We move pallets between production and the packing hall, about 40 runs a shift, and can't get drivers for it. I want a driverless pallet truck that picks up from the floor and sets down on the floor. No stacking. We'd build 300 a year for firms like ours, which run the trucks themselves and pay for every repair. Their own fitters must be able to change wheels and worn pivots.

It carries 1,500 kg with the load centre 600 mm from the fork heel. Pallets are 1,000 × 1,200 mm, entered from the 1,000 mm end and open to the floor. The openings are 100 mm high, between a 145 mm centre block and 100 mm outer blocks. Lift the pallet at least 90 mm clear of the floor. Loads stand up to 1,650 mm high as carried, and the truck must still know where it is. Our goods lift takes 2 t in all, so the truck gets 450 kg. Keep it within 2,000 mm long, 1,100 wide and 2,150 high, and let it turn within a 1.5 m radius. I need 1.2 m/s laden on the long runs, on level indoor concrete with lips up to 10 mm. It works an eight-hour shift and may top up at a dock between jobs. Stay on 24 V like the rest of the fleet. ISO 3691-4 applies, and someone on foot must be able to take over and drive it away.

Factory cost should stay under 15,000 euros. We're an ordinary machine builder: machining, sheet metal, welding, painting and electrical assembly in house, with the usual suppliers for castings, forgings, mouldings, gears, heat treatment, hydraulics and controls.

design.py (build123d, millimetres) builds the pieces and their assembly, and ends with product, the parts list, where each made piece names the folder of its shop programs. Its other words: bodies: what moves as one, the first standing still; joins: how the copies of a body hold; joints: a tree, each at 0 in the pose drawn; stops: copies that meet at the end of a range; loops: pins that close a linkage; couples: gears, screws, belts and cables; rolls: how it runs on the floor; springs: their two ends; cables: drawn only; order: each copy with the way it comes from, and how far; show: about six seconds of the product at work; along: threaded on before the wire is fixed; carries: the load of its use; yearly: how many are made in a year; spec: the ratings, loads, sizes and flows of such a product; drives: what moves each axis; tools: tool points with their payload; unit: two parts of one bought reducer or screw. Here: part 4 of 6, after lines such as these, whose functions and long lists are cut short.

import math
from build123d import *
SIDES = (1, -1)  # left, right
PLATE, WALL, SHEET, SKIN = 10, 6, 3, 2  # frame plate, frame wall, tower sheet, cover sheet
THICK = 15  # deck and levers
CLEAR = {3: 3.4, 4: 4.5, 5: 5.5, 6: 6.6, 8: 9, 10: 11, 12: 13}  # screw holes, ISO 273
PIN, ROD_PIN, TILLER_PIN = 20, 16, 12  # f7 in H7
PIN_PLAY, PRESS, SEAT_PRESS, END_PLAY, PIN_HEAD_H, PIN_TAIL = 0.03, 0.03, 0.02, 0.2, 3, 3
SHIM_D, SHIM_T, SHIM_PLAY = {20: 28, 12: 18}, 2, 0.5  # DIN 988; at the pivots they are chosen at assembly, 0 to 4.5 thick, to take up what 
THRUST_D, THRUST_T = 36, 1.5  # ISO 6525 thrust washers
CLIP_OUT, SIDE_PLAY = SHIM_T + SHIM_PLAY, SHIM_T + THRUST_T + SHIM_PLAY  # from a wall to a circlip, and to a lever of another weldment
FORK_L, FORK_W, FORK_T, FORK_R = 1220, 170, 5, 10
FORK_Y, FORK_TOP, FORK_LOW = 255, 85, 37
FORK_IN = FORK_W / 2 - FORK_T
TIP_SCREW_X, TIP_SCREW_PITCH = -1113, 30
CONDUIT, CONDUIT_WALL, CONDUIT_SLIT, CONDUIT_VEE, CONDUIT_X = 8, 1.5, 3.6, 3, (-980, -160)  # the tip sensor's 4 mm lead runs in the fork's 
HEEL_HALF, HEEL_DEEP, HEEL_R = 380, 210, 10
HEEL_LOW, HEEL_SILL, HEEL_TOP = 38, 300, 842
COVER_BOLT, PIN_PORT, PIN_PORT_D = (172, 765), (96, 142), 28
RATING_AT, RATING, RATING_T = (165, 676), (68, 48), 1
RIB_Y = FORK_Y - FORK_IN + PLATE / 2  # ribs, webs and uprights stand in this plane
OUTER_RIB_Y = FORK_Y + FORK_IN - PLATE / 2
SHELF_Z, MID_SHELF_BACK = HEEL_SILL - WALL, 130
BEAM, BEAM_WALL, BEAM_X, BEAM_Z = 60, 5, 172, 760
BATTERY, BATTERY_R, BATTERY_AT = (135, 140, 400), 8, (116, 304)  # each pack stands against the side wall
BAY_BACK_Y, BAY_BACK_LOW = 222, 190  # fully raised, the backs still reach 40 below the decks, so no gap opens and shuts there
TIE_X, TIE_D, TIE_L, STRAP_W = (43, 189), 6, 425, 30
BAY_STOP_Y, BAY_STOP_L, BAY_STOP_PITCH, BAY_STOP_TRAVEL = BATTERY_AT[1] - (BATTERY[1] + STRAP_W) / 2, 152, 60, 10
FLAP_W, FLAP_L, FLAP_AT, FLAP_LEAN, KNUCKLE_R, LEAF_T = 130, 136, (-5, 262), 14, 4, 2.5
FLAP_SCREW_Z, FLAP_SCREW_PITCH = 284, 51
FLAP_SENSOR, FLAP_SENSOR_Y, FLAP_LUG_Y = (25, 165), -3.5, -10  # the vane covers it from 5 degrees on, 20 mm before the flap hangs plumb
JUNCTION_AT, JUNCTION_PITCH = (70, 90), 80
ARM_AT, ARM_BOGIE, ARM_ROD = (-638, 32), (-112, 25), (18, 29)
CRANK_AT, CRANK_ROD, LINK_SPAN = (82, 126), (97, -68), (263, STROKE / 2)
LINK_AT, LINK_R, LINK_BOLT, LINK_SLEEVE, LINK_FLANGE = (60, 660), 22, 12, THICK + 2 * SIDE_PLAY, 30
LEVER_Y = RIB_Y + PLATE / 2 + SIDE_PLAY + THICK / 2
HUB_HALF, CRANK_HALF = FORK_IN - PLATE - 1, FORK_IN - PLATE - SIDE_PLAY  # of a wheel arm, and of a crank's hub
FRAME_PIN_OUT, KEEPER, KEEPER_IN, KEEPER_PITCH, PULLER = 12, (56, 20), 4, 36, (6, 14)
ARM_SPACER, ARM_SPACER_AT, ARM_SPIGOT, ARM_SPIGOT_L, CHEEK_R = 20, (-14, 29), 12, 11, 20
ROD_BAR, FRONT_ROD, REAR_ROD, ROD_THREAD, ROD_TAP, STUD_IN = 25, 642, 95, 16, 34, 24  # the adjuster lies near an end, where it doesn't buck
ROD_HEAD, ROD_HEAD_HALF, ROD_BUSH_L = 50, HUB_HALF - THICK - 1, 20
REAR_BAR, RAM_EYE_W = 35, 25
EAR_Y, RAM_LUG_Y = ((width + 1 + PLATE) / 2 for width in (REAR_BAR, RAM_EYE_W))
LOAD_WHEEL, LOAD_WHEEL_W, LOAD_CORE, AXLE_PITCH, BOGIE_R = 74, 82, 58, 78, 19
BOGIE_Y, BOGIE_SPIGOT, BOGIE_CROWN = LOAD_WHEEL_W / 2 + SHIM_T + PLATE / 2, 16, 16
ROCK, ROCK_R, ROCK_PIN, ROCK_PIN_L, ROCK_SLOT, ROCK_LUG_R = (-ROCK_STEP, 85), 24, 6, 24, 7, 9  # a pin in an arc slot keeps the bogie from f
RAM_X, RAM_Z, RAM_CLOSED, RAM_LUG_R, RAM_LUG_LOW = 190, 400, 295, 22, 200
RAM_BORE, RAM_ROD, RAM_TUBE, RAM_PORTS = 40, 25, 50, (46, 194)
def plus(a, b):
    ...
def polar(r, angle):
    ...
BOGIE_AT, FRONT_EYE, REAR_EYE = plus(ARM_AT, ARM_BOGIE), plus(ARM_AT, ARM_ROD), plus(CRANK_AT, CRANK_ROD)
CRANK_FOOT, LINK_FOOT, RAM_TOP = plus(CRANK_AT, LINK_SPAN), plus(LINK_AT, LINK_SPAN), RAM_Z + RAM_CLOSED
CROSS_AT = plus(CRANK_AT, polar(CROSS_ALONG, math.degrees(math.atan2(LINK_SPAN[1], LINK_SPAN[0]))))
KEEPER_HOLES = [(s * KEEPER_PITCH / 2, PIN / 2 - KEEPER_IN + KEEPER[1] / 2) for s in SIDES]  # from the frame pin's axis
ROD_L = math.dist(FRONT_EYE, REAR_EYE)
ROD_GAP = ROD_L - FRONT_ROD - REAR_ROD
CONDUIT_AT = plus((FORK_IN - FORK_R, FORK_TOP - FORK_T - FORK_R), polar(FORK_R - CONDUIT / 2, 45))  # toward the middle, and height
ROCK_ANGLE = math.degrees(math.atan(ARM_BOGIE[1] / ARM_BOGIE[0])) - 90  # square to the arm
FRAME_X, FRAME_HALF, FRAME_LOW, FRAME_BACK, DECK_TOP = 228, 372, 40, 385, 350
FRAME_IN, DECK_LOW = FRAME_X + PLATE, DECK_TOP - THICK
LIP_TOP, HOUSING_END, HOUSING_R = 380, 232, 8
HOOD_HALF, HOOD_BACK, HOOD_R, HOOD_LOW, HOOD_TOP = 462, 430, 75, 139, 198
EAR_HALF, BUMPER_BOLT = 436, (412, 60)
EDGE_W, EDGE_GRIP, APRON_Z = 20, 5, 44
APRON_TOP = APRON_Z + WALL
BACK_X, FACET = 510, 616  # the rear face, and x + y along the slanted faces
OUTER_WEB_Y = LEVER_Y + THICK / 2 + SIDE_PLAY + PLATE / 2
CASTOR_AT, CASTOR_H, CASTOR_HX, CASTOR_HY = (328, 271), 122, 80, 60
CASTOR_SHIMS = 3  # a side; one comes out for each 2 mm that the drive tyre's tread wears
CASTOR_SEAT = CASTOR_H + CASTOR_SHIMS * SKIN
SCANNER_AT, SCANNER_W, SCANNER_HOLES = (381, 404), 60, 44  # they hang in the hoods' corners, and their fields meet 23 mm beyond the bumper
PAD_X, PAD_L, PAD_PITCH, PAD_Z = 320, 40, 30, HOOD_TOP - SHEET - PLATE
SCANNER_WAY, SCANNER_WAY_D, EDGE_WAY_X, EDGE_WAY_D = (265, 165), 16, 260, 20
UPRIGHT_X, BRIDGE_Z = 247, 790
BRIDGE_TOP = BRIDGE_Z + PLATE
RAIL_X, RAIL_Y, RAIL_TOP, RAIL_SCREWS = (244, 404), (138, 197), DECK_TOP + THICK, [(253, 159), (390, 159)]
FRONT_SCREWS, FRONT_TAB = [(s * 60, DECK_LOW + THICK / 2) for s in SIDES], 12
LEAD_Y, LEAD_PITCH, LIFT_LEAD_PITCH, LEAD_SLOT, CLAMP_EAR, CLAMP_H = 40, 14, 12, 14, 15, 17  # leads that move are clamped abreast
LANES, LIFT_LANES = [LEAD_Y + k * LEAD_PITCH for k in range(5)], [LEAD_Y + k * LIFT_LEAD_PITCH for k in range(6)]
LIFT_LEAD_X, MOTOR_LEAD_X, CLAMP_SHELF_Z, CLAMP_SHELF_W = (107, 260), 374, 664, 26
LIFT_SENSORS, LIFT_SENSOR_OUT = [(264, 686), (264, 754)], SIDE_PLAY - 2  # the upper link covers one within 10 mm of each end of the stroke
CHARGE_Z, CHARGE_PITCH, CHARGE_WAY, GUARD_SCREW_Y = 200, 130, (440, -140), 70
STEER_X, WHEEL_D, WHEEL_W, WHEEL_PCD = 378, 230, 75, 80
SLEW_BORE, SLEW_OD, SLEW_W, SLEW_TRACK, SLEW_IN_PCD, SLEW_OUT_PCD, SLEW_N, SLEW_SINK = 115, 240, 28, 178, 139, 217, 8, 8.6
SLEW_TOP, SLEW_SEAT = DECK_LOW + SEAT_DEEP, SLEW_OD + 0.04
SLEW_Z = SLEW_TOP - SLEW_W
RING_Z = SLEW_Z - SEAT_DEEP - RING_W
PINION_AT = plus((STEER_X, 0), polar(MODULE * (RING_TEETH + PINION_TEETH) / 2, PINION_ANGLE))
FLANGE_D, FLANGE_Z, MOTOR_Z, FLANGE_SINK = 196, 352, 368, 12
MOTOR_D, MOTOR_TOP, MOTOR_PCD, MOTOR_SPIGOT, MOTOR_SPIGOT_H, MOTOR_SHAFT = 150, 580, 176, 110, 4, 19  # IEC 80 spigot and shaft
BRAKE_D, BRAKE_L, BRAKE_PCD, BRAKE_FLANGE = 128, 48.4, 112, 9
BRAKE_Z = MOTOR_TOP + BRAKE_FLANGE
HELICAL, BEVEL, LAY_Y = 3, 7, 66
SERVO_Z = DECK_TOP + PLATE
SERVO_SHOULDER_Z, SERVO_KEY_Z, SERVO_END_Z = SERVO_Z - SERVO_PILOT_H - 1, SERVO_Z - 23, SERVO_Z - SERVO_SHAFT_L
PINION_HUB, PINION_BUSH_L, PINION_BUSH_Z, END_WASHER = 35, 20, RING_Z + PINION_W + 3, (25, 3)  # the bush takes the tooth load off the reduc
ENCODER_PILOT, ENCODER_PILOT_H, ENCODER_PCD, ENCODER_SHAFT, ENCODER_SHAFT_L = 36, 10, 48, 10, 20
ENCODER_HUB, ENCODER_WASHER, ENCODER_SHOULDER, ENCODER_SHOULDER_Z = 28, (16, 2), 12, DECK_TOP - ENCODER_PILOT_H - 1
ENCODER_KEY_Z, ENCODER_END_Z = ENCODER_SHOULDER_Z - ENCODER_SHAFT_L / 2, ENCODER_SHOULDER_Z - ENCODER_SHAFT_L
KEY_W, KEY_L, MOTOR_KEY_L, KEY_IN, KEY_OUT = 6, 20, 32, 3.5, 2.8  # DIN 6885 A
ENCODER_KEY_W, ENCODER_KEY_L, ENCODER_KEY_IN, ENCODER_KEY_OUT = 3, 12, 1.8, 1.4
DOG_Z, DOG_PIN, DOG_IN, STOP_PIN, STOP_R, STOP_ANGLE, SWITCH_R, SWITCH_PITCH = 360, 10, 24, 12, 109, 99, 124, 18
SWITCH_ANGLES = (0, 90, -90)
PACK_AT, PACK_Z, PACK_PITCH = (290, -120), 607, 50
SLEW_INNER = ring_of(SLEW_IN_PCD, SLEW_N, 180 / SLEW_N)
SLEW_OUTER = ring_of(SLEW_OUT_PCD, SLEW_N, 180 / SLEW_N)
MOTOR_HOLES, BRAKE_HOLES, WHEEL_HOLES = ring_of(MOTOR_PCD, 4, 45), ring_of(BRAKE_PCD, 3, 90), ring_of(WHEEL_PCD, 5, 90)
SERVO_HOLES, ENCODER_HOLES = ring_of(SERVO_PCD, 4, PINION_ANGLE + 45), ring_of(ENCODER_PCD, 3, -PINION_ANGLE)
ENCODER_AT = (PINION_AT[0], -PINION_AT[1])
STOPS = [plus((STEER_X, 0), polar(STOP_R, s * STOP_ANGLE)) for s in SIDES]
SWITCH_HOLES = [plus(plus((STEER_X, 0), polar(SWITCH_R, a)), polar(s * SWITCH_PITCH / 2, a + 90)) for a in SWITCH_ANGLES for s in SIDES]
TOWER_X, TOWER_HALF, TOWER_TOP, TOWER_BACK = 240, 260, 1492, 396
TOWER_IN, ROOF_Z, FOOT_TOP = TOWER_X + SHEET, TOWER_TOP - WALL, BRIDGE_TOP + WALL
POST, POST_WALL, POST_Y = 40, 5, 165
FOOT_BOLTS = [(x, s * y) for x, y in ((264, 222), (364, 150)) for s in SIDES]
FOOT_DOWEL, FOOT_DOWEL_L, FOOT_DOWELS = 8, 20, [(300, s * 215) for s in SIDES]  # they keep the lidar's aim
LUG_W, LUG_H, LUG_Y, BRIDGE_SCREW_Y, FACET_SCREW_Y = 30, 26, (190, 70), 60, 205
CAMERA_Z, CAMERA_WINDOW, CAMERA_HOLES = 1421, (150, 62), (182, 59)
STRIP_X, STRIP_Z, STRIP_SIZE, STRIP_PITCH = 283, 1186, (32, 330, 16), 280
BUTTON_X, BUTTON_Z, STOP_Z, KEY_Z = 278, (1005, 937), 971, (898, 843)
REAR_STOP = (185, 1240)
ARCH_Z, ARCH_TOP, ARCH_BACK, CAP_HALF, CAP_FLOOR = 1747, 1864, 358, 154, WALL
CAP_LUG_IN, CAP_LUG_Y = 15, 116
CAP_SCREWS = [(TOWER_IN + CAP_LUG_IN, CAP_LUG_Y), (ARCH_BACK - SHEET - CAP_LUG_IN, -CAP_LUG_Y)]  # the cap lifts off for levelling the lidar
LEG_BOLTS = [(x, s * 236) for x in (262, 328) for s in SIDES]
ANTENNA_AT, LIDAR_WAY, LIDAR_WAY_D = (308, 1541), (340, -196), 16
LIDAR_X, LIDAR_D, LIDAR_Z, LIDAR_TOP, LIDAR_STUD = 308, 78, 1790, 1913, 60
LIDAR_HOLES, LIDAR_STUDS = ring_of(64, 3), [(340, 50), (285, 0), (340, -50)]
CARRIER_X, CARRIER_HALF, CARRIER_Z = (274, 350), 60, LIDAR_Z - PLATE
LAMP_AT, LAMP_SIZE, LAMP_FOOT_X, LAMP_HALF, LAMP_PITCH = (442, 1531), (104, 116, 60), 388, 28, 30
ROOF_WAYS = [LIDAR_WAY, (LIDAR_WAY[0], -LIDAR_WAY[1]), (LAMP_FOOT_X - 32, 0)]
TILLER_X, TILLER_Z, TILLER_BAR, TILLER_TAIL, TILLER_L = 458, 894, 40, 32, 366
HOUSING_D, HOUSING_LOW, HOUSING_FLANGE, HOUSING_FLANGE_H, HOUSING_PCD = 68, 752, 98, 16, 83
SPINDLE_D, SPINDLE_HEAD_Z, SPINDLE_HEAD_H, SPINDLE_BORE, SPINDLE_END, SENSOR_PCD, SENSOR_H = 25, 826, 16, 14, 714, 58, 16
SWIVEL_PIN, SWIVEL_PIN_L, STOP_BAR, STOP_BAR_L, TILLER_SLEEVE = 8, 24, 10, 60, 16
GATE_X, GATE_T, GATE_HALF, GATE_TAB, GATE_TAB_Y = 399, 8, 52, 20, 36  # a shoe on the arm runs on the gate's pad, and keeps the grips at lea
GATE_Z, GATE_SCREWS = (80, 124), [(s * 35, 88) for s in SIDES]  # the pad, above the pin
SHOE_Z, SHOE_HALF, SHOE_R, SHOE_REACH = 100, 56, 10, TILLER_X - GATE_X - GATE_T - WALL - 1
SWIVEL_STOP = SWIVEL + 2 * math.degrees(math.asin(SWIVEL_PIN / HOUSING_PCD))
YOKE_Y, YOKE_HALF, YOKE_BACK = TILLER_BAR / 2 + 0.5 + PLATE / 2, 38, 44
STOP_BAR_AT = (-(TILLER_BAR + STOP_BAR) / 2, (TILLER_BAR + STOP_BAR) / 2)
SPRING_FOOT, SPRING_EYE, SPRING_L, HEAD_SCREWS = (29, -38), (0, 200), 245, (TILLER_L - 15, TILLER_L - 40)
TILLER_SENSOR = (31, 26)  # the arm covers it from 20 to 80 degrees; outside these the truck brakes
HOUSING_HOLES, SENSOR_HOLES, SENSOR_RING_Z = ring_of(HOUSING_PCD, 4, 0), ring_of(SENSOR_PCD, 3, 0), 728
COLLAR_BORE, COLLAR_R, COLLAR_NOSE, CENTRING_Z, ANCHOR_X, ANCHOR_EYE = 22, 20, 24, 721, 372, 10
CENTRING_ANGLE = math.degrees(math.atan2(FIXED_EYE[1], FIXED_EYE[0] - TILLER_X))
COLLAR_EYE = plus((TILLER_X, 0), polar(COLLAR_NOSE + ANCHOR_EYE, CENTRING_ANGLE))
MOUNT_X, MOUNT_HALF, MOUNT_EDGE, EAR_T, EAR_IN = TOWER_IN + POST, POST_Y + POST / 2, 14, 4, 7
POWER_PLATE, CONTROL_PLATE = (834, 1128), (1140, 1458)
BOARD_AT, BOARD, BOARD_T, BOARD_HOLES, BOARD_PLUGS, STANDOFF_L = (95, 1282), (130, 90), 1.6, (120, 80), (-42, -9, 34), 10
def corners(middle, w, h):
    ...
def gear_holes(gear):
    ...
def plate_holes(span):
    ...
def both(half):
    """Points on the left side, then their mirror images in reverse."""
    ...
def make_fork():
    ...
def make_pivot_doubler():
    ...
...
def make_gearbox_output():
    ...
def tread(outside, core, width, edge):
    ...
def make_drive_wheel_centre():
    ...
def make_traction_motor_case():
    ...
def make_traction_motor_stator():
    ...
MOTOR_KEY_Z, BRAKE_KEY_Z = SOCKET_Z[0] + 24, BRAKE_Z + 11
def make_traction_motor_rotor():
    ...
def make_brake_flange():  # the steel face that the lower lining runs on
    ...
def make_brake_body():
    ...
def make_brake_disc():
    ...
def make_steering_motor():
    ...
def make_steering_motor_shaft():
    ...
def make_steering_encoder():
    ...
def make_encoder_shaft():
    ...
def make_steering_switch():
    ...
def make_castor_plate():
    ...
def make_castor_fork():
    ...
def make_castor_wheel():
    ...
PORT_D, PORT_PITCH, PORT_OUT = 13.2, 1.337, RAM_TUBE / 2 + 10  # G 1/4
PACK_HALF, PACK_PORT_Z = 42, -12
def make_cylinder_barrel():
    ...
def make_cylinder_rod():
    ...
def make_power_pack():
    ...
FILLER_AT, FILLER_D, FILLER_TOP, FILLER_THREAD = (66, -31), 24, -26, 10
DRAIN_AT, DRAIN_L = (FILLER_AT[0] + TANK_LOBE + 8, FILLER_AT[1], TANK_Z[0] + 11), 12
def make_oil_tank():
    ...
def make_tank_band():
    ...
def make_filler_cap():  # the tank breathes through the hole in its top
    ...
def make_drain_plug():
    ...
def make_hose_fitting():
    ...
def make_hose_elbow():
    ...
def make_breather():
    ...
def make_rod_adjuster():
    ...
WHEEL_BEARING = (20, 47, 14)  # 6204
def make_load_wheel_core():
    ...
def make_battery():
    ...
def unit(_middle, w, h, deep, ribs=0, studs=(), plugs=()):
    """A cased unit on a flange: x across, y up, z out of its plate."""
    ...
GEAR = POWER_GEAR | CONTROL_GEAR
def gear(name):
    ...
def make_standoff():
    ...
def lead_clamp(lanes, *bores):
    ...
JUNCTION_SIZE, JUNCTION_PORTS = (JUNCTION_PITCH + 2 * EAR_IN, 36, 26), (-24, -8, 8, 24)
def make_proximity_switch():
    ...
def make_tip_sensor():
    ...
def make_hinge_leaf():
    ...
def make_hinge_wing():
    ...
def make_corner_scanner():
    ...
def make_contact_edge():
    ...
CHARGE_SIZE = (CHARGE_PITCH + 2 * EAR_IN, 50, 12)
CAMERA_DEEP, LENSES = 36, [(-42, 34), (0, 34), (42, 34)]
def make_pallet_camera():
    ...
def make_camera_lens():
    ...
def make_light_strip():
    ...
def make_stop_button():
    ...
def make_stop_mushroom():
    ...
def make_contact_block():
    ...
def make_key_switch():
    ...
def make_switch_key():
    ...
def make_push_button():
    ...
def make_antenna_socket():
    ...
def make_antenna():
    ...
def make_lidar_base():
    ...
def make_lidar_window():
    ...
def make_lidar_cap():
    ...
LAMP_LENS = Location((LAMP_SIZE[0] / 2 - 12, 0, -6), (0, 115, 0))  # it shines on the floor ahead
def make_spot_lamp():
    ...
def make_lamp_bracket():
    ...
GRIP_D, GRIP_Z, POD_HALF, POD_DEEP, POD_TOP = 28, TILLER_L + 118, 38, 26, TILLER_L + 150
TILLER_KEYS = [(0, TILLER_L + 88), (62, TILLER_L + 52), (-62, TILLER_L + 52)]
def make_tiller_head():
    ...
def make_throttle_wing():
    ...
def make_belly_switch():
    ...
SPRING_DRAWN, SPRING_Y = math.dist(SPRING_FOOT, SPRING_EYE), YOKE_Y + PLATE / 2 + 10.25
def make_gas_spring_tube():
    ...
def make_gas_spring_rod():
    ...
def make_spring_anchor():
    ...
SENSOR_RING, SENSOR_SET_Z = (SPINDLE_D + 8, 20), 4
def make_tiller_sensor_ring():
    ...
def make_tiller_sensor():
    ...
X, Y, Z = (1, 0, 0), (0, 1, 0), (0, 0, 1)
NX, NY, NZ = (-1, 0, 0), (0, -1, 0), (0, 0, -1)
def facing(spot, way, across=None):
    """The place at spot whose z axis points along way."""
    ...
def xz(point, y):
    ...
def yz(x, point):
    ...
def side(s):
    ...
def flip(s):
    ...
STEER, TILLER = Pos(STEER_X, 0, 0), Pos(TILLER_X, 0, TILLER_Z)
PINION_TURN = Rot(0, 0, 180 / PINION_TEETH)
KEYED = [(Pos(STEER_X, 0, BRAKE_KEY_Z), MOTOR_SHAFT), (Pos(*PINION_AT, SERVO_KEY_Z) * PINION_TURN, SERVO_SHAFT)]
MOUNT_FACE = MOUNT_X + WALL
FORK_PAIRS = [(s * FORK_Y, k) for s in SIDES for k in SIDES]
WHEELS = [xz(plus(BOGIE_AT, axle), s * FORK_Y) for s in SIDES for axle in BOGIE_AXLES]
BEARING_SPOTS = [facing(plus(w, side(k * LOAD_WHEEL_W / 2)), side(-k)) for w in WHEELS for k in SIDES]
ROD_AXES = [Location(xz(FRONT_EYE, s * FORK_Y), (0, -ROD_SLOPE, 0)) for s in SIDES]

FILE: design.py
PIN_SPOTS = {"arm": [(xz(ARM_AT, s * FORK_Y - FORK_W / 2), Y) for s in SIDES],
             "crank": [(xz(CRANK_AT, s * (FORK_Y - FORK_IN)), side(s)) for s in SIDES],
             "ram": [((RAM_X, RAM_LUG_Y + PLATE / 2, z), NY) for z in (RAM_Z, RAM_TOP)],
             "rod": [(xz(REAR_EYE, s * (FORK_Y + EAR_Y + PLATE / 2)), side(-s)) for s in SIDES],
             "tiller": [((TILLER_X, -YOKE_Y - PLATE / 2, TILLER_Z), Y)]}
LINK_PIVOTS = [(xz(p, s * (RIB_Y + PLATE / 2)), s) for s in SIDES for p in (LINK_AT, LINK_FOOT)]
THRUST_SPOTS = [spot for s in SIDES for spot in (*[(xz(p, s * (RIB_Y + PLATE / 2)), side(s)) for p in (CRANK_AT, CRANK_FOOT, LINK_FOOT)],
                                                 (xz(LINK_FOOT, s * (RIB_Y + PLATE / 2 + LINK_SLEEVE)), side(-s)))]  # a shim, then a washer
ENCODER_SHAFT_AT, PACK_PLACE = Pos(*ENCODER_AT, 0) * PINION_TURN.inverse(), Pos(*PACK_AT, PACK_Z)
FLAP = Location(xz(FLAP_AT, 0), (0, FLAP_LEAN, 0))
SPRING_WAY = Vector(*xz(SPRING_FOOT, 0)) - Vector(*xz(SPRING_EYE, 0))
SPRING = TILLER * facing(xz(SPRING_EYE, SPRING_Y), Y, SPRING_WAY)
CONTROLS = {z: facing((BUTTON_X, -TOWER_HALF, z), NY) for z in (STOP_Z, *KEY_Z, *BUTTON_Z)}

STOP_SPOTS = [CONTROLS[STOP_Z], facing(yz(TOWER_BACK, REAR_STOP), X)]
SWITCH_SPOTS = [(xz(FLAP_SENSOR, FLAP_SENSOR_Y), NY, FLAP_SENSOR_Y - FLAP_LUG_Y + WALL / 2),
                *[(xz(p, RIB_Y + PLATE / 2 + LIFT_SENSOR_OUT), NY, PLATE + LIFT_SENSOR_OUT) for p in LIFT_SENSORS],
                (plus((TILLER_X, 0, TILLER_Z), xz(TILLER_SENSOR, PLATE / 2 - YOKE_Y - 0.5)), NY, PLATE - 0.5)]  # face, way of the body, depth to its lock nut
ANTENNAS = [facing(xz(ANTENNA_AT, s * TOWER_HALF), side(s), (-s, 0, 0)) for s in SIDES]
CAMERA = facing((TOWER_IN, 0, CAMERA_Z), NX, NY)
PORTS = [((RAM_X, -PORT_OUT, RAM_Z + RAM_PORTS[0]), NY), ((PACK_AT[0] - PACK_HALF, PACK_AT[1], PACK_Z + PACK_PORT_Z), NX)]

CLAMP_TOP, WEB_IN, WASHER_Z = CLAMP_SHELF_Z + WALL + CLAMP_H, RIB_Y - PLATE / 2, SERVO_END_Z - 1 - END_WASHER[1]
CENTRING_WAY, COLLAR_BACK = (*polar(1, CENTRING_ANGLE), 0), (*polar(-1, CENTRING_ANGLE), 0)
COLLAR = Location((TILLER_X, 0, CENTRING_Z), (0, 0, CENTRING_ANGLE))

# Screws without a lock nut go in with medium thread locker, except those of covers.
SCREWS = {  # standard, thread, length, and (spot, way that the head faces) for each copy
    "Link bolt": ("ISO4762", LINK_BOLT, 55, [(plus(spot, side(s * (LINK_SLEEVE + PIN_HEAD_H))), side(s)) for spot, s in LINK_PIVOTS]),  # grade 12.9
    "Clamp screw": ("ISO4762", 5, 25, [((*p, CLAMP_TOP), Z) for x in LIFT_LEAD_X for p in clamp_holes(x, LIFT_LANES)]
                    + [((*p, BRIDGE_Z - CLAMP_H), NZ) for p in clamp_holes(MOTOR_LEAD_X, LANES)]),
    "Slewing screw": ("ISO4762", 8, 30, [((STEER_X + x, y, SLEW_Z + SLEW_SINK), NZ) for x, y in SLEW_OUTER]),
    "Gearbox screw": ("ISO4762", 8, 80, [((STEER_X + x, y, MOTOR_Z - FLANGE_SINK), Z) for x, y in SLEW_INNER]),
    "Motor screw": ("ISO4762", 8, 25, [((STEER_X + x, y, MOTOR_Z + PLATE), Z) for x, y in MOTOR_HOLES]),
    "Brake screw": ("ISO4762", 6, 70, [((STEER_X + x, y, BRAKE_Z + BRAKE_L), Z) for x, y in BRAKE_HOLES]),
    "Wheel screw": ("ISO4762", 10, 25, [((STEER_X + x, HUB_Y[0], AXLE_Z - y), NY) for x, y in WHEEL_HOLES]),
    "Steering motor screw": ("ISO4762", 6, 35, [((*plus(PINION_AT, p), DECK_LOW), NZ) for p in SERVO_HOLES]),
    "Pinion screw": ("ISO4762", 6, 16, [((*PINION_AT, WASHER_Z), NZ)]),
    "Encoder end screw": ("ISO4762", 4, 10, [((*ENCODER_AT, ENCODER_END_Z - ENCODER_WASHER[1]), NZ)]),
    "Battery stop screw": ("ISO4762", 6, 12, [((x, s * y, HEEL_SILL + WALL), Z) for s in SIDES for x, y in BAY_STOP_SCREWS]),
    "Rail screw": ("ISO4762", 10, 30, [((*p, DECK_LOW), NZ) for p in both(RAIL_SCREWS)]),
    "Front screw": ("ISO4762", 8, 20, [(yz(FRAME_X, p), NX) for p in FRONT_SCREWS]),
    "Keeper screw": ("ISO4762", 6, 12, [(xz(plus(CRANK_FOOT, p), s * (WEB_IN - WALL)), side(-s)) for s in SIDES for p in KEEPER_HOLES]),
    "Encoder screw": ("ISO4762", 4, 25, [((*plus(ENCODER_AT, p), DECK_LOW), NZ) for p in ENCODER_HOLES]),
    "Switch screw": ("ISO4762", 4, 20, [((*p, DECK_TOP + 14), Z) for p in SWITCH_HOLES]),
    "Castor screw": ("ISO4762", 8, 20, [((x, s * y, CASTOR_H - 3), NZ) for s in SIDES
                                        for x, y in corners(CASTOR_AT, CASTOR_HY, CASTOR_HX)]),
    "Pack screw": ("ISO4762", 8, 20, [((PACK_AT[0] + s * PACK_PITCH / 2, -RIB_Y - PLATE / 2, PACK_Z), NY) for s in SIDES]),
    "Tower screw": ("ISO4762", 8, 16, [((*p, FOOT_TOP), Z) for p in FOOT_BOLTS]),
    "Plate screw": ("ISO4762", 5, 12, [(yz(MOUNT_FACE, p), X) for p in plate_holes(POWER_PLATE) + plate_holes(CONTROL_PLATE)]),
    "Unit screw": ("ISO4762", 5, 10, [(yz(MOUNT_FACE + EAR_T, p), X) for p in gear_holes(GEAR)]),
    "Board screw": ("ISO4762", 3, 6, [(yz(MOUNT_FACE + STANDOFF_L + BOARD_T, p), X) for p in corners(BOARD_AT, *BOARD_HOLES)]),
    "Junction screw": ("ISO4762", 5, 10, [((JUNCTION_AT[0], JUNCTION_AT[1] + s * JUNCTION_PITCH / 2, HEEL_SILL + EAR_T), Z)
                                          for s in SIDES]),
    "Charge screw": ("ISO4762", 5, 16, [((BACK_X + EAR_T, s * CHARGE_PITCH / 2, CHARGE_Z), X) for s in SIDES]),
    "Strip screw": ("ISO4762", 4, 10, [((STRIP_X, s * (TOWER_HALF - SHEET), STRIP_Z + k * STRIP_PITCH / 2), side(-s)) for s in SIDES
                                       for k in SIDES]),
    "Lamp screw": ("ISO4762", 5, 12, [((LAMP_FOOT_X, s * LAMP_PITCH / 2, ROOF_Z), NZ) for s in SIDES]),
    "Sensor screw": ("ISO4762", 4, 25, [((TILLER_X + x, y, HOUSING_LOW - SENSOR_H), NZ) for x, y in SENSOR_HOLES]),
    "Leg screw": ("ISO4762", 6, 10, [((*p, TOWER_TOP + SHEET), Z) for p in LEG_BOLTS] + [((*p, ARCH_Z - SHEET), NZ) for p in LEG_BOLTS]),
    "Cap screw": ("ISO4762", 6, 16, [((*p, ARCH_Z), NZ) for p in CAP_SCREWS]),
    "Lidar screw": ("ISO4762", 6, 16, [((LIDAR_X + x, y, CARRIER_Z), NZ) for x, y in LIDAR_HOLES]),
    "Scanner screw": ("ISO7380", 5, 10, [((x, y + s * SCANNER_AT[1], z), way) for spots, z, way in
                                         ((SCANNER_SCREWS, PAD_Z, Z), (PAD_HOLES, PAD_Z - SHEET, NZ)) for s in SIDES for x, y in spots]),
    "Camera screw": ("ISO7380", 5, 10, [(yz(TOWER_X, p), NX) for p in corners((0, CAMERA_Z), *CAMERA_HOLES)]),
    "Flap screw": ("ISO7380", 6, 10, [((-LEAF_T, k * FLAP_SCREW_PITCH, FLAP_SCREW_Z), NX) for k in (-1, 0, 1)]),
    "Lid screw": ("ISO7380", 6, 12, [(xz(COVER_BOLT, s * HEEL_HALF), side(s)) for s in SIDES]),
    "Bumper screw": ("ISO7380", 8, 20, [((FRAME_X, s * BUMPER_BOLT[0], BUMPER_BOLT[1]), NX) for s in SIDES]),
    "Cover screw": ("ISO7380", 5, 12, [((BACK_X, s * GUARD_SCREW_Y, DECK_LOW + THICK / 2), X) for s in SIDES] + FACET_SCREWS
                    + [(yz(BACK_X, p), X) for p in BRIDGE_SCREWS] + [(yz(TOWER_BACK, p), X) for p in TOP_COVER_SCREWS]),
    "Head screw": ("ISO7380", 6, 12, [((TILLER_X + TILLER_BAR / 2, 0, TILLER_Z + z), X) for z in HEAD_SCREWS]),
    "Tip screw": ("ISO10642", 5, 12, [((TIP_SCREW_X, y + k * TIP_SCREW_PITCH / 2, FORK_TOP), Z) for y, k in FORK_PAIRS]),
    "Gate screw": ("ISO10642", 5, 12, [((GATE_X + GATE_T + WALL, y, TILLER_Z + z), X) for y, z in GATE_SCREWS]),
    "Housing screw": ("ISO10642", 6, 25, [((TILLER_X + x, y, HOUSING_TOP), Z) for x, y in HOUSING_HOLES]),
    "Axle set screw": ("ISO4028", 5, 10, [(plus(w, (0, k * BOGIE_Y, -AXLE_GROOVES[0][0] - 10)), NZ) for w in WHEELS for k in SIDES]),
    "Bogie set screw": ("ISO4026", 5, 8, [(xz(plus(BOGIE_AT, (0, (BOGIE_SPIGOT + PRESS) / 2 + 8)), y + k * BOGIE_Y), Z)
                                          for y, k in FORK_PAIRS]),
    "Sensor set screw": ("ISO4026", 4, 5, [((TILLER_X + SPINDLE_D / 2 + 5, 0, SENSOR_RING_Z + SENSOR_SET_Z), X)]),
    "Collar set screw": ("ISO4026", 5, 8, [((*plus((TILLER_X, 0), polar(-(COLLAR_BORE - PIN_PLAY) / 2 - 8, CENTRING_ANGLE)), CENTRING_Z),
                                            COLLAR_BACK)]),
}


def screws(name):
    standard, d, length, spots = SCREWS[name]
    screw = {"ISO4762": cap_screw, "ISO7380": button_screw, "ISO10642": sunk_screw, "ISO4026": set_screw,
             "ISO4028": dog_screw}[standard](d, length)
    return [Plane(spot, z_dir=way).location * screw for spot, way in spots]


def copies(piece, places):
    return [place * piece for place in places]


def pins(kind, piece):
    return copies(piece, [facing(*spot) for spot in PIN_SPOTS[kind]])


def past_grip(out, *kinds):
    return [facing(*spot) * Pos(0, 0, PINS[kind][1] + out) for kind in kinds for spot in PIN_SPOTS[kind]]


def mounted(name):
    return copies(gear(name), [facing(yz(MOUNT_FACE, middle), X) for middle, *_ in GEAR[name]])


def pair(y, x=0, z=0):
    return [Pos(x, s * y, z) for s in SIDES]


def in_forks(point, y):
    return [Pos(*xz(point, middle + k * y)) for middle, k in FORK_PAIRS]


if __name__ == "__main__":
    CHEEK_Y, SPINDLE = HUB_HALF - THICK / 2, Pos(TILLER_X, 0, HOUSING_TOP)
    CASTORS = pair(CASTOR_AT[1], CASTOR_AT[0], CASTOR_H)
    ON_LUGS = [facing(spot, Z, way) * Pos(-SKIN - PLATE / 2, 0, -LUG_H / 2)
               for spot, way in FACET_SCREWS + [(yz(TOWER_BACK, p), X) for p in TOP_COVER_SCREWS]]
    BUSHES = [*[facing(xz(p, y + k * half), side(-k)) for p, half in ((CRANK_AT, CRANK_HALF), (ARM_AT, HUB_HALF), (BOGIE_AT, HUB_HALF))
                for y, k in FORK_PAIRS],
              *[facing(xz(CRANK_FOOT, s * LEVER_Y - THICK / 2), Y) for s in SIDES],
              *[facing(xz(p, s * LEVER_Y - THICK / 2), Y) for s in SIDES for p in (LINK_AT, LINK_FOOT)],
              *[facing(xz(REAR_EYE, y + k * REAR_BAR / 2), side(-k)) for y, k in FORK_PAIRS]]
    ROD_BUSHES = [facing(xz(FRONT_EYE, y + k * ROD_HEAD_HALF), side(-k)) for y, k in FORK_PAIRS]
    ANCHORS = [COLLAR * facing((COLLAR_NOSE, 0, 0), X), facing((ANCHOR_X, WEB_IN, CENTRING_Z), NY)]
    SWIVEL_STOPS = [*[SPINDLE * Pos(*polar(HOUSING_PCD / 2, s * SWIVEL_STOP), -HOUSING_FLANGE_H) for s in SIDES],
                    facing((TILLER_X + HOUSING_PCD / 2, 0, SPINDLE_HEAD_Z + SPINDLE_HEAD_H), NZ)]
    SPRING_SEATS = [TILLER * facing(xz(SPRING_FOOT, YOKE_Y + PLATE / 2), Y), TILLER * facing(xz(SPRING_EYE, TILLER_BAR / 2 + PLATE), Y)]
    CAP_LUGS = [facing((x - k * CAP_LUG_IN, y, ARCH_Z + CAP_FLOOR + PLATE / 2), (k, 0, 0), Z) for (x, y), k in zip(CAP_SCREWS, SIDES)]
    assembly = Compound(children=[
        Pos(FRAME_X, 0, 0) * make_front_plate(),  # Front plate-1
        *copies(make_deck(), [Pos(0, 0, DECK_LOW + THICK / 2) * flip(s) for s in SIDES]),  # Deck
        *copies(make_cover_kerb(), [Pos(0, 0, (DECK_TOP + LIP_TOP) / 2) * flip(s) for s in SIDES]),  # Cover kerb
        *copies(make_drive_rail(), [Pos(0, 0, DECK_TOP + THICK / 2) * flip(s) for s in SIDES]),  # Drive rail
        *copies(make_crank_web(), pair(RIB_Y) + pair(OUTER_WEB_Y)),  # Crank web
        *copies(make_castor_shelf(), [Pos(0, 0, CASTOR_SEAT + PLATE / 2) * flip(s) for s in SIDES]),  # Castor shelf
        Pos() * make_housing_left(),  # Housing left-1
        Pos() * make_housing_right(),  # Housing right-1
        *copies(make_hood_top(), [Pos(0, 0, HOOD_TOP - SHEET / 2) * flip(s) for s in SIDES]),  # Hood top
        *copies(make_hood_band(), [Pos(0, 0, (HOOD_LOW + HOOD_TOP - SHEET) / 2) * flip(s) for s in SIDES]),  # Hood band
        *copies(make_ram_bracket(), pair(RAM_LUG_Y)),  # Ram bracket
        *copies(make_upright(), pair(RIB_Y)),  # Upright
        Pos(0, 0, BRIDGE_Z) * make_bridge(),  # Bridge-1
        *copies(dowel(FOOT_DOWEL, FOOT_DOWEL_L), [Pos(*p, BRIDGE_Z) for p in FOOT_DOWELS]),  # Tower dowel
        *copies(make_cover_lug(), ON_LUGS),  # Cover lug
        *copies(make_clamp_shelf(), [Pos(x, 0, CLAMP_SHELF_Z) for x in LIFT_LEAD_X]),  # Clamp shelf
        *copies(lead_clamp(LIFT_LANES, 7, 7, 7, 7, 6, 5), [Pos(x, 0, CLAMP_SHELF_Z + WALL) for x in LIFT_LEAD_X]),  # Lift lead clamp
        Pos(MOTOR_LEAD_X, 0, BRIDGE_Z - CLAMP_H) * lead_clamp(LANES, 4, 5, 9, 9, 9),  # Motor lead clamp-1
        Pos(0, 0, APRON_Z) * make_apron(),  # Apron-1
        *copies(make_skirt(), [Pos(0, 0, APRON_TOP + SKIRT_H / 2) * flip(s) for s in SIDES]),  # Skirt
        *copies(grommet(EDGE_WAY_D, 15, SHEET), [facing((EDGE_WAY_X, s * FRAME_HALF, APRON_TOP + SKIRT_H / 2), side(s)) for s in SIDES]),  # Skirt grommet
        Pos() * make_wheel_guard(),  # Wheel guard-1
        *copies(make_bumper_lug(), pair(BUMPER_BOLT[0], FRAME_IN + PLATE / 2, APRON_TOP)),  # Bumper lug
        Pos() * make_contact_edge(),  # Contact edge-1
        *copies(make_scanner_pad(), pair(SCANNER_AT[1], 0, PAD_Z)),  # Scanner pad
        *copies(make_scanner_plate(), pair(SCANNER_AT[1], 0, PAD_Z - SHEET)),  # Scanner plate
        *copies(make_corner_scanner(), [facing((*p, PAD_Z - SHEET), NZ) for p in both([SCANNER_AT])]),  # Corner scanner
        *copies(grommet(SCANNER_WAY_D, 12, WALL), [facing(xz(SCANNER_WAY, s * FRAME_HALF), side(s)) for s in SIDES]),  # Housing grommet
        facing((BACK_X, 0, CHARGE_Z), X) * unit(None, *CHARGE_SIZE, plugs=[(s * 28, 0, 44) for s in SIDES]),  # Charge contacts-1
        *copies(lock_nut(5), [facing((BACK_X - SHEET, s * CHARGE_PITCH / 2, CHARGE_Z), NX) for s in SIDES]),  # Charge nut
        *copies(make_castor_shim(), [c * Pos(0, 0, k * SKIN) for k in range(CASTOR_SHIMS)[::-1] for c in CASTORS]),  # Castor shim
        *copies(make_castor_plate(), [c * Rot(0, 0, 90) for c in CASTORS]),  # Castor plate
        *copies(make_castor_fork(), CASTORS),  # Castor fork
        *copies(make_castor_wheel(), CASTORS),  # Castor wheel

        Pos() * make_drive_plate(),  # Drive plate-1
        Pos(STEER_X, 0, SLEW_Z) * make_slewing_outer(),  # Slewing outer ring-1
        Pos(STEER_X, 0, SLEW_Z) * make_slewing_inner(),  # Slewing inner ring-1
        Pos(STEER_X, 0, RING_Z) * make_ring_gear(),  # Ring gear-1
        Pos(STEER_X, 0, SLEW_TOP) * make_motor_flange(),  # Motor flange-1
        facing((STEER_X + FLANGE_D / 2 - DOG_IN, 0, DOG_Z), X) * hard_pin(DOG_PIN, 40),  # Steering dog-1
        *copies(hard_pin(STOP_PIN, 40), [Pos(*p, SLEW_TOP) for p in STOPS]),  # Steering stop
        *copies(make_steering_switch(), [STEER * Rot(0, 0, a) * Pos(SWITCH_R, 0, DECK_TOP) for a in SWITCH_ANGLES]),  # Steering switch
        STEER * make_gearbox_case(),  # Gearbox case-1
        STEER * make_gearbox_input(),  # Gearbox input-1
        STEER * Pos(0, LAY_Y, 0) * make_gearbox_layshaft(),  # Gearbox layshaft-1
        STEER * AXLE * make_gearbox_output(),  # Gearbox output-1
        STEER * AXLE * make_drive_wheel_centre(),  # Drive wheel centre-1
        STEER * AXLE * tread(WHEEL_D, WHEEL_D - 40, WHEEL_W, 6),  # Drive tyre-1
        STEER * make_traction_motor_case(),  # Traction motor case-1
        STEER * make_traction_motor_stator(),  # Traction motor stator-1
        STEER * make_traction_motor_rotor(),  # Traction motor rotor-1
        Pos(STEER_X, 0, MOTOR_TOP) * make_brake_flange(),  # Brake flange-1
        Pos(STEER_X, 0, BRAKE_Z) * make_brake_body(),  # Brake body-1
        Pos(STEER_X, 0, BRAKE_Z) * make_brake_disc(),  # Brake disc-1
        *copies(make_key(), [shaft * facing((d / 2 - KEY_IN, 0, 0), X, Z) for shaft, d in KEYED]),  # Key
        facing((STEER_X + MOTOR_SHAFT / 2 - KEY_IN, 0, MOTOR_KEY_Z), X, Z) * make_key(MOTOR_KEY_L),  # Motor key-1
        Pos(*PINION_AT, DECK_TOP) * make_pinion_housing(),  # Pinion housing-1
        Pos(*PINION_AT, PINION_BUSH_Z) * bush(PINION_HUB, PINION_BUSH_L),  # Pinion bush-1
        Pos(*PINION_AT, WASHER_Z) * ring(CLEAR[6], *END_WASHER),  # Pinion washer-1
        Pos(*PINION_AT, SERVO_Z) * make_steering_motor(),  # Steering motor-1
        Pos(*PINION_AT, SERVO_Z) * PINION_TURN * make_steering_motor_shaft(),  # Steering motor shaft-1
        Pos(*PINION_AT, RING_Z) * PINION_TURN * make_steering_pinion(),  # Steering pinion-1
        Pos(*ENCODER_AT, DECK_TOP) * make_steering_encoder(),  # Steering encoder-1
        ENCODER_SHAFT_AT * Pos(0, 0, DECK_TOP) * make_encoder_shaft(),  # Encoder shaft-1
        ENCODER_SHAFT_AT * Pos(0, 0, RING_Z) * make_encoder_pinion(),  # Encoder pinion-1
        ENCODER_SHAFT_AT * facing((ENCODER_SHAFT / 2 - ENCODER_KEY_IN, 0, ENCODER_KEY_Z), X, Z) * make_key(ENCODER_KEY_L, ENCODER_KEY_W),  # Encoder key-1
        facing((*ENCODER_AT, ENCODER_END_Z), NZ) * ring(CLEAR[4], *ENCODER_WASHER),  # Encoder washer-1

        *copies(make_fork(), pair(FORK_Y)),  # Fork
        *copies(make_pivot_doubler(), in_forks((0, 0), FORK_IN - PLATE / 2)),  # Pivot doubler
        *copies(make_fork_conduit(), [facing((sum(CONDUIT_X) / 2, s * (FORK_Y - CONDUIT_AT[0]), CONDUIT_AT[1]), X, side(s)) for s in SIDES]),  # Fork conduit
        Pos() * make_heel_wall(),  # Heel wall-1
        Pos() * make_heel_rail(),  # Heel rail-1
        Pos(*xz(RATING_AT, -HEEL_HALF)) * make_rating_plate(),  # Rating plate-1
        *copies(make_inner_rib(), pair(RIB_Y)),  # Inner rib
        *copies(make_outer_rib(), pair(OUTER_RIB_Y)),  # Outer rib
        *copies(make_battery_shelf(), [Pos(0, 0, SHELF_Z + WALL / 2) * flip(s) for s in SIDES]),  # Battery shelf
        *copies(make_battery_back(), pair((HEEL_HALF - WALL + BAY_BACK_Y) / 2, 0, BAY_BACK_LOW)),  # Battery back
        Pos(0, 0, SHELF_Z) * make_middle_shelf(),  # Middle shelf-1
        facing((BEAM_X, PLATE / 2 - RIB_Y, BEAM_Z), Y) * make_crossbeam(),  # Crossbeam-1
        *copies(make_ram_hanger(), pair(RAM_LUG_Y)),  # Ram hanger
        Pos() * make_battery_cover(),  # Battery cover-1
        Pos() * make_battery_lid(),  # Battery lid-1
        *copies(make_lid_tab(), pair(HEEL_HALF - 1.5 * WALL)),  # Lid tab
        *copies(make_battery(), [Location((BATTERY_AT[0], s * BATTERY_AT[1], HEEL_SILL), (0, 0, 90 - 90 * s)) for s in SIDES]),  # Battery
        *copies(make_battery_stop(), [Location((BATTERY_AT[0], s * BAY_STOP_Y, HEEL_SILL), (0, 0, 90 - 90 * s)) for s in SIDES]),  # Battery stop
        *copies(make_battery_strap(), pair(BATTERY_AT[1], 0, HEEL_SILL + BATTERY[2])),  # Battery strap
        *copies(threaded_rod(TIE_D, TIE_L), [Pos(x, s * BATTERY_AT[1], SHELF_Z - 2 + TIE_L) for s in SIDES for x in TIE_X]),  # Tie rod
        *copies(lock_nut(TIE_D), [Pos(x, s * BATTERY_AT[1], HEEL_SILL + BATTERY[2] + WALL) for s in SIDES for x in TIE_X]),  # Tie nut

        facing((*JUNCTION_AT, HEEL_SILL), Z, Y) * unit(None, *JUNCTION_SIZE, plugs=[(x, 0, 10) for x in JUNCTION_PORTS]),  # Sensor junction-1
        *copies(make_tip_sensor(), pair(FORK_Y, 0, FORK_TOP - FORK_T)),  # Tip sensor
        Pos(*xz(FLAP_AT, 0)) * make_hinge_leaf(),  # Flap hinge leaf-1
        FLAP * make_hinge_wing(),  # Flap hinge wing-1
        FLAP * make_pallet_flap(),  # Pallet flap-1
        Pos() * make_flap_vane(),  # Flap vane-1
        Pos(0, FLAP_LUG_Y, 0) * make_flap_switch_lug(),  # Flap switch lug-1
        *copies(make_proximity_switch(), [facing(spot, way) for spot, way, _ in SWITCH_SPOTS]),  # Proximity switch
        *copies(nut(12), [facing(spot, way) * Pos(0, 0, deep) for spot, way, deep in SWITCH_SPOTS]),  # Switch lock nut

        *copies(make_crank_hub(), [facing(xz(CRANK_AT, s * FORK_Y), Y) for s in SIDES]),  # Crank hub
        *copies(make_crank_arm(), pair(LEVER_Y, *CRANK_AT)),  # Crank arm
        facing(xz(CROSS_AT, 0), Y, NZ) * make_cross_tube(),  # Cross tube-1
        *copies(make_crank_ear(), in_forks(CRANK_AT, EAR_Y)),  # Crank ear
        *copies(make_upper_link(), pair(LEVER_Y, *LINK_AT)),  # Upper link
        *copies(make_link_sleeve(), [facing(plus(spot, side(s * LINK_SLEEVE)), side(-s)) for spot, s in LINK_PIVOTS]),  # Link sleeve
        *copies(lock_nut(LINK_BOLT), [facing(plus(spot, side(-s * PLATE)), side(-s)) for spot, s in LINK_PIVOTS]),  # Link nut
        *copies(make_rod_head(), [a * Rot(90, 0, 0) for a in ROD_AXES]),  # Rod head
        *copies(make_front_rod(), [a * Rot(90, 0, 0) for a in ROD_AXES]),  # Front rod
        *copies(make_rear_rod(), [a * Pos(ROD_L, 0, 0) * Rot(90, 0, 180) for a in ROD_AXES]),  # Rear rod
        *copies(make_rod_adjuster(), [a * facing((FRONT_ROD + ROD_GAP / 2, 0, 0), X) for a in ROD_AXES]),  # Rod adjuster
        *copies(nut(16), [a * facing((FRONT_ROD, 0, 0), X) for a in ROD_AXES]),  # Rod nut
        *copies(nut(16), [a * facing((ROD_L - REAR_ROD, 0, 0), NX) for a in ROD_AXES]),  # Left-hand rod nut
        *copies(make_head_pin(), [facing(xz(FRONT_EYE, s * FORK_Y), Y) for s in SIDES]),  # Head pin
        *copies(make_arm_spacer(), [facing(xz(plus(ARM_AT, ARM_SPACER_AT), s * FORK_Y), Y) for s in SIDES]),  # Arm spacer
        *copies(make_arm_cheek(), in_forks(ARM_AT, CHEEK_Y)),  # Arm cheek
        *copies(make_bogie_plate(), in_forks(BOGIE_AT, BOGIE_Y)),  # Bogie plate
        *copies(make_bogie_pin(), [facing(xz(BOGIE_AT, y + k * (HUB_HALF + END_PLAY)), side(-k)) for y, k in FORK_PAIRS]),  # Bogie pin
        *copies(dowel(ROCK_PIN, ROCK_PIN_L), [facing(xz(plus(BOGIE_AT, polar(ROCK_R, ROCK_ANGLE)), y + k * HUB_HALF), side(-k)) for y, k in FORK_PAIRS]),  # Bogie stop
        *copies(make_wheel_axle(), [facing(w, Y) for w in WHEELS]),  # Wheel axle
        *copies(make_load_wheel_core(), [facing(w, Y) for w in WHEELS]),  # Load wheel core
        *copies(tread(LOAD_WHEEL, LOAD_CORE, LOAD_WHEEL_W - 2, 4), [facing(w, Y) for w in WHEELS]),  # Load tyre
        *copies(ring(WHEEL_BEARING[0], 28.6, WHEEL_BEARING[2]), BEARING_SPOTS),  # Wheel bearing inner ring
        *copies(ring(28.8, *WHEEL_BEARING[1:]), BEARING_SPOTS),  # Wheel bearing outer ring
        *copies(shim(PIN), [spot * Pos(0, 0, -SHIM_T) for spot in BEARING_SPOTS]),  # Shim ring
        *copies(shim(PIN), [facing(*spot) for spot in THRUST_SPOTS]),  # Thrust shim
        *copies(ring(PIN + 0.2, THRUST_D, THRUST_T), [facing(*spot) * Pos(0, 0, SHIM_T) for spot in THRUST_SPOTS]),  # Thrust washer
        *copies(bush(PIN, THICK), BUSHES),  # Pivot bush
        *copies(bush(ROD_PIN, ROD_BUSH_L), ROD_BUSHES),  # Rod bush
        *pins("arm", make_arm_pin()),  # Arm pin
        *pins("crank", make_crank_pin()),  # Crank pin
        *copies(make_frame_pin(), [facing(xz(CRANK_FOOT, s * (WEB_IN - FRAME_PIN_OUT)), side(s), Z) for s in SIDES]),  # Frame pin
        *copies(make_keeper_plate(), pair(WEB_IN - WALL / 2, *CRANK_FOOT)),  # Keeper plate
        *pins("ram", make_ram_pin()),  # Ram pin
        *pins("rod", make_rod_pin()),  # Rod pin
        *pins("tiller", make_tiller_pin()),  # Tiller pin
        *copies(shim(PIN), past_grip(0, "arm", "crank", "ram", "rod")),  # Pin shim
        *copies(shim(TILLER_PIN), past_grip(0, "tiller")),  # Tiller shim
        *copies(circlip(PIN), past_grip(CLIP_OUT, "arm", "crank", "ram", "rod")),  # Circlip
        facing((TILLER_X, 0, HOUSING_LOW - 0.1), NZ) * circlip(SPINDLE_D),  # Spindle circlip-1
        *copies(circlip(TILLER_PIN), past_grip(CLIP_OUT, "tiller")),  # Tiller circlip
        Pos(RAM_X, 0, RAM_Z) * make_cylinder_barrel(),  # Cylinder barrel-1
        Pos(RAM_X, 0, RAM_Z) * make_cylinder_rod(),  # Cylinder rod-1
        PACK_PLACE * make_power_pack(),  # Power pack-1
        PACK_PLACE * make_oil_tank(),  # Oil tank-1
        PACK_PLACE * Pos(0, 0, -40) * Rot(0, 0, -90) * make_tank_band(),  # Tank band-1
        PACK_PLACE * Pos(*FILLER_AT, FILLER_TOP) * make_filler_cap(),  # Filler cap-1
        PACK_PLACE * facing(DRAIN_AT, X) * make_drain_plug(),  # Drain plug-1
        facing(*PORTS[0], NX) * make_hose_elbow(),  # Hose elbow-1
        facing(*PORTS[1]) * make_hose_fitting(),  # Hose fitting-1
        facing((RAM_X, -PORT_OUT, RAM_Z + RAM_PORTS[1]), NY) * make_breather(),  # Breather-1

        Pos() * make_tower_panel(),  # Tower panel-1
        *copies(make_tower_post(), pair(POST_Y, TOWER_IN + POST / 2, FOOT_TOP)),  # Tower post
        Pos(0, 0, BRIDGE_TOP) * make_tower_foot(),  # Tower foot-1
        Pos(0, 0, ROOF_Z) * make_tower_roof(),  # Tower roof-1
        *copies(grommet(LIDAR_WAY_D, 12, WALL), [*[Pos(*p, TOWER_TOP) for p in ROOF_WAYS], *[facing((*p, ARCH_Z), NZ) for p in both([LIDAR_WAY])]]),  # Roof grommet
        Pos() * make_drive_cover(),  # Drive cover-1
        Pos() * make_tower_cover_left(),  # Tower cover left-1
        Pos() * make_tower_cover_right(),  # Tower cover right-1
        Pos() * make_arch_leg_left(),  # Arch leg left-1
        Pos() * make_arch_leg_right(),  # Arch leg right-1
        Pos() * make_cap_roof(),  # Cap roof-1
        *copies(make_cap_face(), [Pos(x, 0, 0) for x in (TOWER_X, ARCH_BACK - SHEET)]),  # Cap face
        Pos(0, 0, ARCH_Z) * make_cap_floor(),  # Cap floor-1
        *copies(make_cap_lug(), CAP_LUGS),  # Cap lug
        Pos(0, 0, CARRIER_Z) * make_lidar_carrier(),  # Lidar carrier-1
        Pos(LIDAR_X, 0, LIDAR_Z) * make_lidar_base(),  # Lidar base-1
        Pos(LIDAR_X, 0, LIDAR_Z) * make_lidar_window(),  # Lidar window-1
        Pos(LIDAR_X, 0, LIDAR_Z) * make_lidar_cap(),  # Lidar cap-1
        *copies(threaded_rod(6, LIDAR_STUD), [Pos(*p, LIDAR_Z - 2) for p in LIDAR_STUDS]),  # Levelling stud
        *copies(nut(6), [Pos(*p, z) for z in (CARRIER_Z - NUT[6][1], ARCH_Z + CAP_FLOOR, ARCH_Z - NUT[6][1]) for p in LIDAR_STUDS]),  # Levelling nut
        *copies(make_antenna_socket(), ANTENNAS),  # Antenna socket
        *copies(make_antenna(), ANTENNAS),  # Antenna
        *copies(nut(6.35, 10, 3), [a * Pos(0, 0, -SHEET - 3) for a in ANTENNAS]),  # Antenna nut
        Pos(*xz(LAMP_AT, 0)) * make_spot_lamp(),  # Spot lamp-1
        Pos(*xz(LAMP_AT, 0)) * LAMP_LENS * dowel(40, 9),  # Spot lamp lens-1
        Pos(LAMP_FOOT_X, 0, TOWER_TOP) * make_lamp_bracket(),  # Lamp bracket-1
        CAMERA * make_pallet_camera(),  # Pallet camera-1
        *copies(make_camera_lens(), [CAMERA * Pos(x, 0, SHEET - 8) for x, _ in LENSES]),  # Camera lens
        *copies(make_light_strip(), [facing((STRIP_X, s * TOWER_HALF, STRIP_Z), side(s)) for s in SIDES]),  # Light strip
        *copies(make_stop_button(), STOP_SPOTS),  # Stop button
        *copies(make_stop_mushroom(), STOP_SPOTS),  # Stop mushroom
        *copies(make_key_switch(), [CONTROLS[z] for z in KEY_Z]),  # Key switch
        *copies(make_switch_key(), [CONTROLS[z] for z in KEY_Z]),  # Switch key
        *copies(make_contact_block(), [*[CONTROLS[z] * Pos(0, 0, -SHEET) for z in (*KEY_Z, STOP_Z)], STOP_SPOTS[1] * Pos(0, 0, -SKIN)]),  # Contact block
        *copies(make_push_button(), [CONTROLS[z] for z in BUTTON_Z]),  # Push button
        *copies(nut(16, 18, 3), [CONTROLS[z] * Pos(0, 0, -SHEET - 3) for z in BUTTON_Z]),  # Button nut
        Pos(MOUNT_X, 0, 0) * make_power_plate(),  # Power plate-1
        Pos(MOUNT_X, 0, 0) * make_control_plate(),  # Control plate-1
        *mounted("Traction controller"),  # Traction controller
        *mounted("Steering drive"),  # Steering drive
        *mounted("Main contactor"),  # Main contactor
        *mounted("Charge contactor"),  # Charge contactor
        *mounted("Fuse block"),  # Fuse block
        *mounted("Power fuse"),  # Power fuse
        *mounted("Navigation computer"),  # Navigation computer
        *mounted("Safety controller"),  # Safety controller
        *mounted("DC converter"),  # DC converter
        *mounted("Wi-Fi client"),  # Wi-Fi client
        *mounted("Terminal strip"),  # Terminal strip
        *mounted("Horn"),  # Horn
        facing(yz(MOUNT_FACE + STANDOFF_L, BOARD_AT), X) * make_io_board(),  # IO board-1
        *copies(make_standoff(), [facing(yz(MOUNT_FACE, p), X) for p in corners(BOARD_AT, *BOARD_HOLES)]),  # Standoff

        Pos(TILLER_X, 0, BRIDGE_TOP) * make_swivel_housing(),  # Swivel housing-1
        *copies(ring(TILLER_BEARING[0], 32, TILLER_BEARING[2]), [Pos(TILLER_X, 0, z) for z in (HOUSING_TOP - TILLER_BEARING[2], HOUSING_LOW)]),  # Swivel bearing inner ring
        *copies(ring(32.2, *TILLER_BEARING[1:]), [Pos(TILLER_X, 0, z) for z in (HOUSING_TOP - TILLER_BEARING[2], HOUSING_LOW)]),  # Swivel bearing outer ring
        SPINDLE * make_tiller_spindle(),  # Tiller spindle-1
        *copies(hard_pin(SWIVEL_PIN, SWIVEL_PIN_L), SWIVEL_STOPS),  # Swivel stop
        COLLAR * make_centring_collar(),  # Centring collar-1
        *copies(make_spring_anchor(), ANCHORS),  # Spring anchor
        facing((*COLLAR_EYE, CENTRING_Z), CENTRING_WAY, Z) * make_centring_spring(),  # Centring spring-1
        Pos(TILLER_X, 0, HOUSING_LOW) * make_tiller_sensor(),  # Tiller sensor-1
        Pos(TILLER_X, 0, SENSOR_RING_Z) * make_tiller_sensor_ring(),  # Tiller sensor ring-1
        *copies(make_tiller_yoke(), pair(YOKE_Y, TILLER_X, TILLER_Z)),  # Tiller yoke
        TILLER * facing(xz(STOP_BAR_AT, -STOP_BAR_L / 2), Y) * hard_pin(STOP_BAR, STOP_BAR_L),  # Tiller stop-1
        TILLER * make_tiller_arm(),  # Tiller arm-1
        TILLER * Pos(0, 0, SHOE_Z) * make_gate_shoe(),  # Gate shoe-1
        Pos(GATE_X, 0, TILLER_Z) * make_gate_post(),  # Gate post-1
        Pos(GATE_X + GATE_T, 0, TILLER_Z) * make_gate_pad(),  # Gate pad-1
        TILLER * Pos(*xz(SPRING_EYE, (TILLER_BAR + PLATE) / 2)) * make_spring_pad(),  # Spring pad-1
        TILLER * facing((0, 0, 0), Y) * make_tiller_sleeve(),  # Tiller sleeve-1
        TILLER * make_tiller_head(),  # Tiller head-1
        *copies(make_throttle_wing(), pair(POD_HALF + 14, TILLER_X, TILLER_Z + GRIP_Z)),  # Throttle wing
        TILLER * Pos(0, 0, POD_TOP) * make_belly_switch(),  # Belly switch-1
        *copies(block(-11, 11, -13, 13, 0, 3, 5), [TILLER * facing(yz(-POD_DEEP, p), NX) for p in TILLER_KEYS]),  # Tiller key
        SPRING * make_gas_spring_tube(),  # Gas spring tube-1
        SPRING * Pos(SPRING_DRAWN - SPRING_L, 0, 0) * make_gas_spring_rod(),  # Gas spring rod-1
        *copies(shoulder_screw(8, 16, 6, 11, 2.6, 13, 5.5, 4), SPRING_SEATS),  # Spring bolt
        *copies(ring(8.2, 14, 5), SPRING_SEATS),  # Spring spacer

        *screws("Link bolt"),  # Link bolt
        *screws("Clamp screw"),  # Clamp screw
        *screws("Slewing screw"),  # Slewing screw
        *screws("Gearbox screw"),  # Gearbox screw
        *screws("Motor screw"),  # Motor screw
        *screws("Brake screw"),  # Brake screw
        *screws("Wheel screw"),  # Wheel screw
        *screws("Steering motor screw"),  # Steering motor screw
        *screws("Pinion screw"),  # Pinion screw
        *screws("Rail screw"),  # Rail screw
        *screws("Front screw"),  # Front screw
        *screws("Keeper screw"),  # Keeper screw
        *screws("Encoder screw"),  # Encoder screw
        *screws("Switch screw"),  # Switch screw
        *screws("Castor screw"),  # Castor screw
        *screws("Pack screw"),  # Pack screw
        *screws("Tower screw"),  # Tower screw
        *screws("Plate screw"),  # Plate screw
        *screws("Unit screw"),  # Unit screw
        *screws("Board screw"),  # Board screw
        *screws("Junction screw"),  # Junction screw
        *screws("Charge screw"),  # Charge screw
        *screws("Strip screw"),  # Strip screw
        *screws("Lamp screw"),  # Lamp screw
        *screws("Sensor screw"),  # Sensor screw
        *screws("Leg screw"),  # Leg screw
        *screws("Cap screw"),  # Cap screw
        *screws("Lidar screw"),  # Lidar screw
        *screws("Scanner screw"),  # Scanner screw
        *screws("Camera screw"),  # Camera screw
        *screws("Flap screw"),  # Flap screw
        *screws("Lid screw"),  # Lid screw
        *screws("Bumper screw"),  # Bumper screw
        *screws("Cover screw"),  # Cover screw
        *screws("Head screw"),  # Head screw
        *screws("Tip screw"),  # Tip screw
        *screws("Housing screw"),  # Housing screw
        *screws("Axle set screw"),  # Axle set screw
        *screws("Bogie set screw"),  # Bogie set screw
        *screws("Sensor set screw"),  # Sensor set screw
        *screws("Collar set screw"),  # Collar set screw
        *screws("Encoder end screw"),  # Encoder end screw
        *screws("Battery stop screw"),  # Battery stop screw
        *screws("Gate screw"),  # Gate screw
    ])
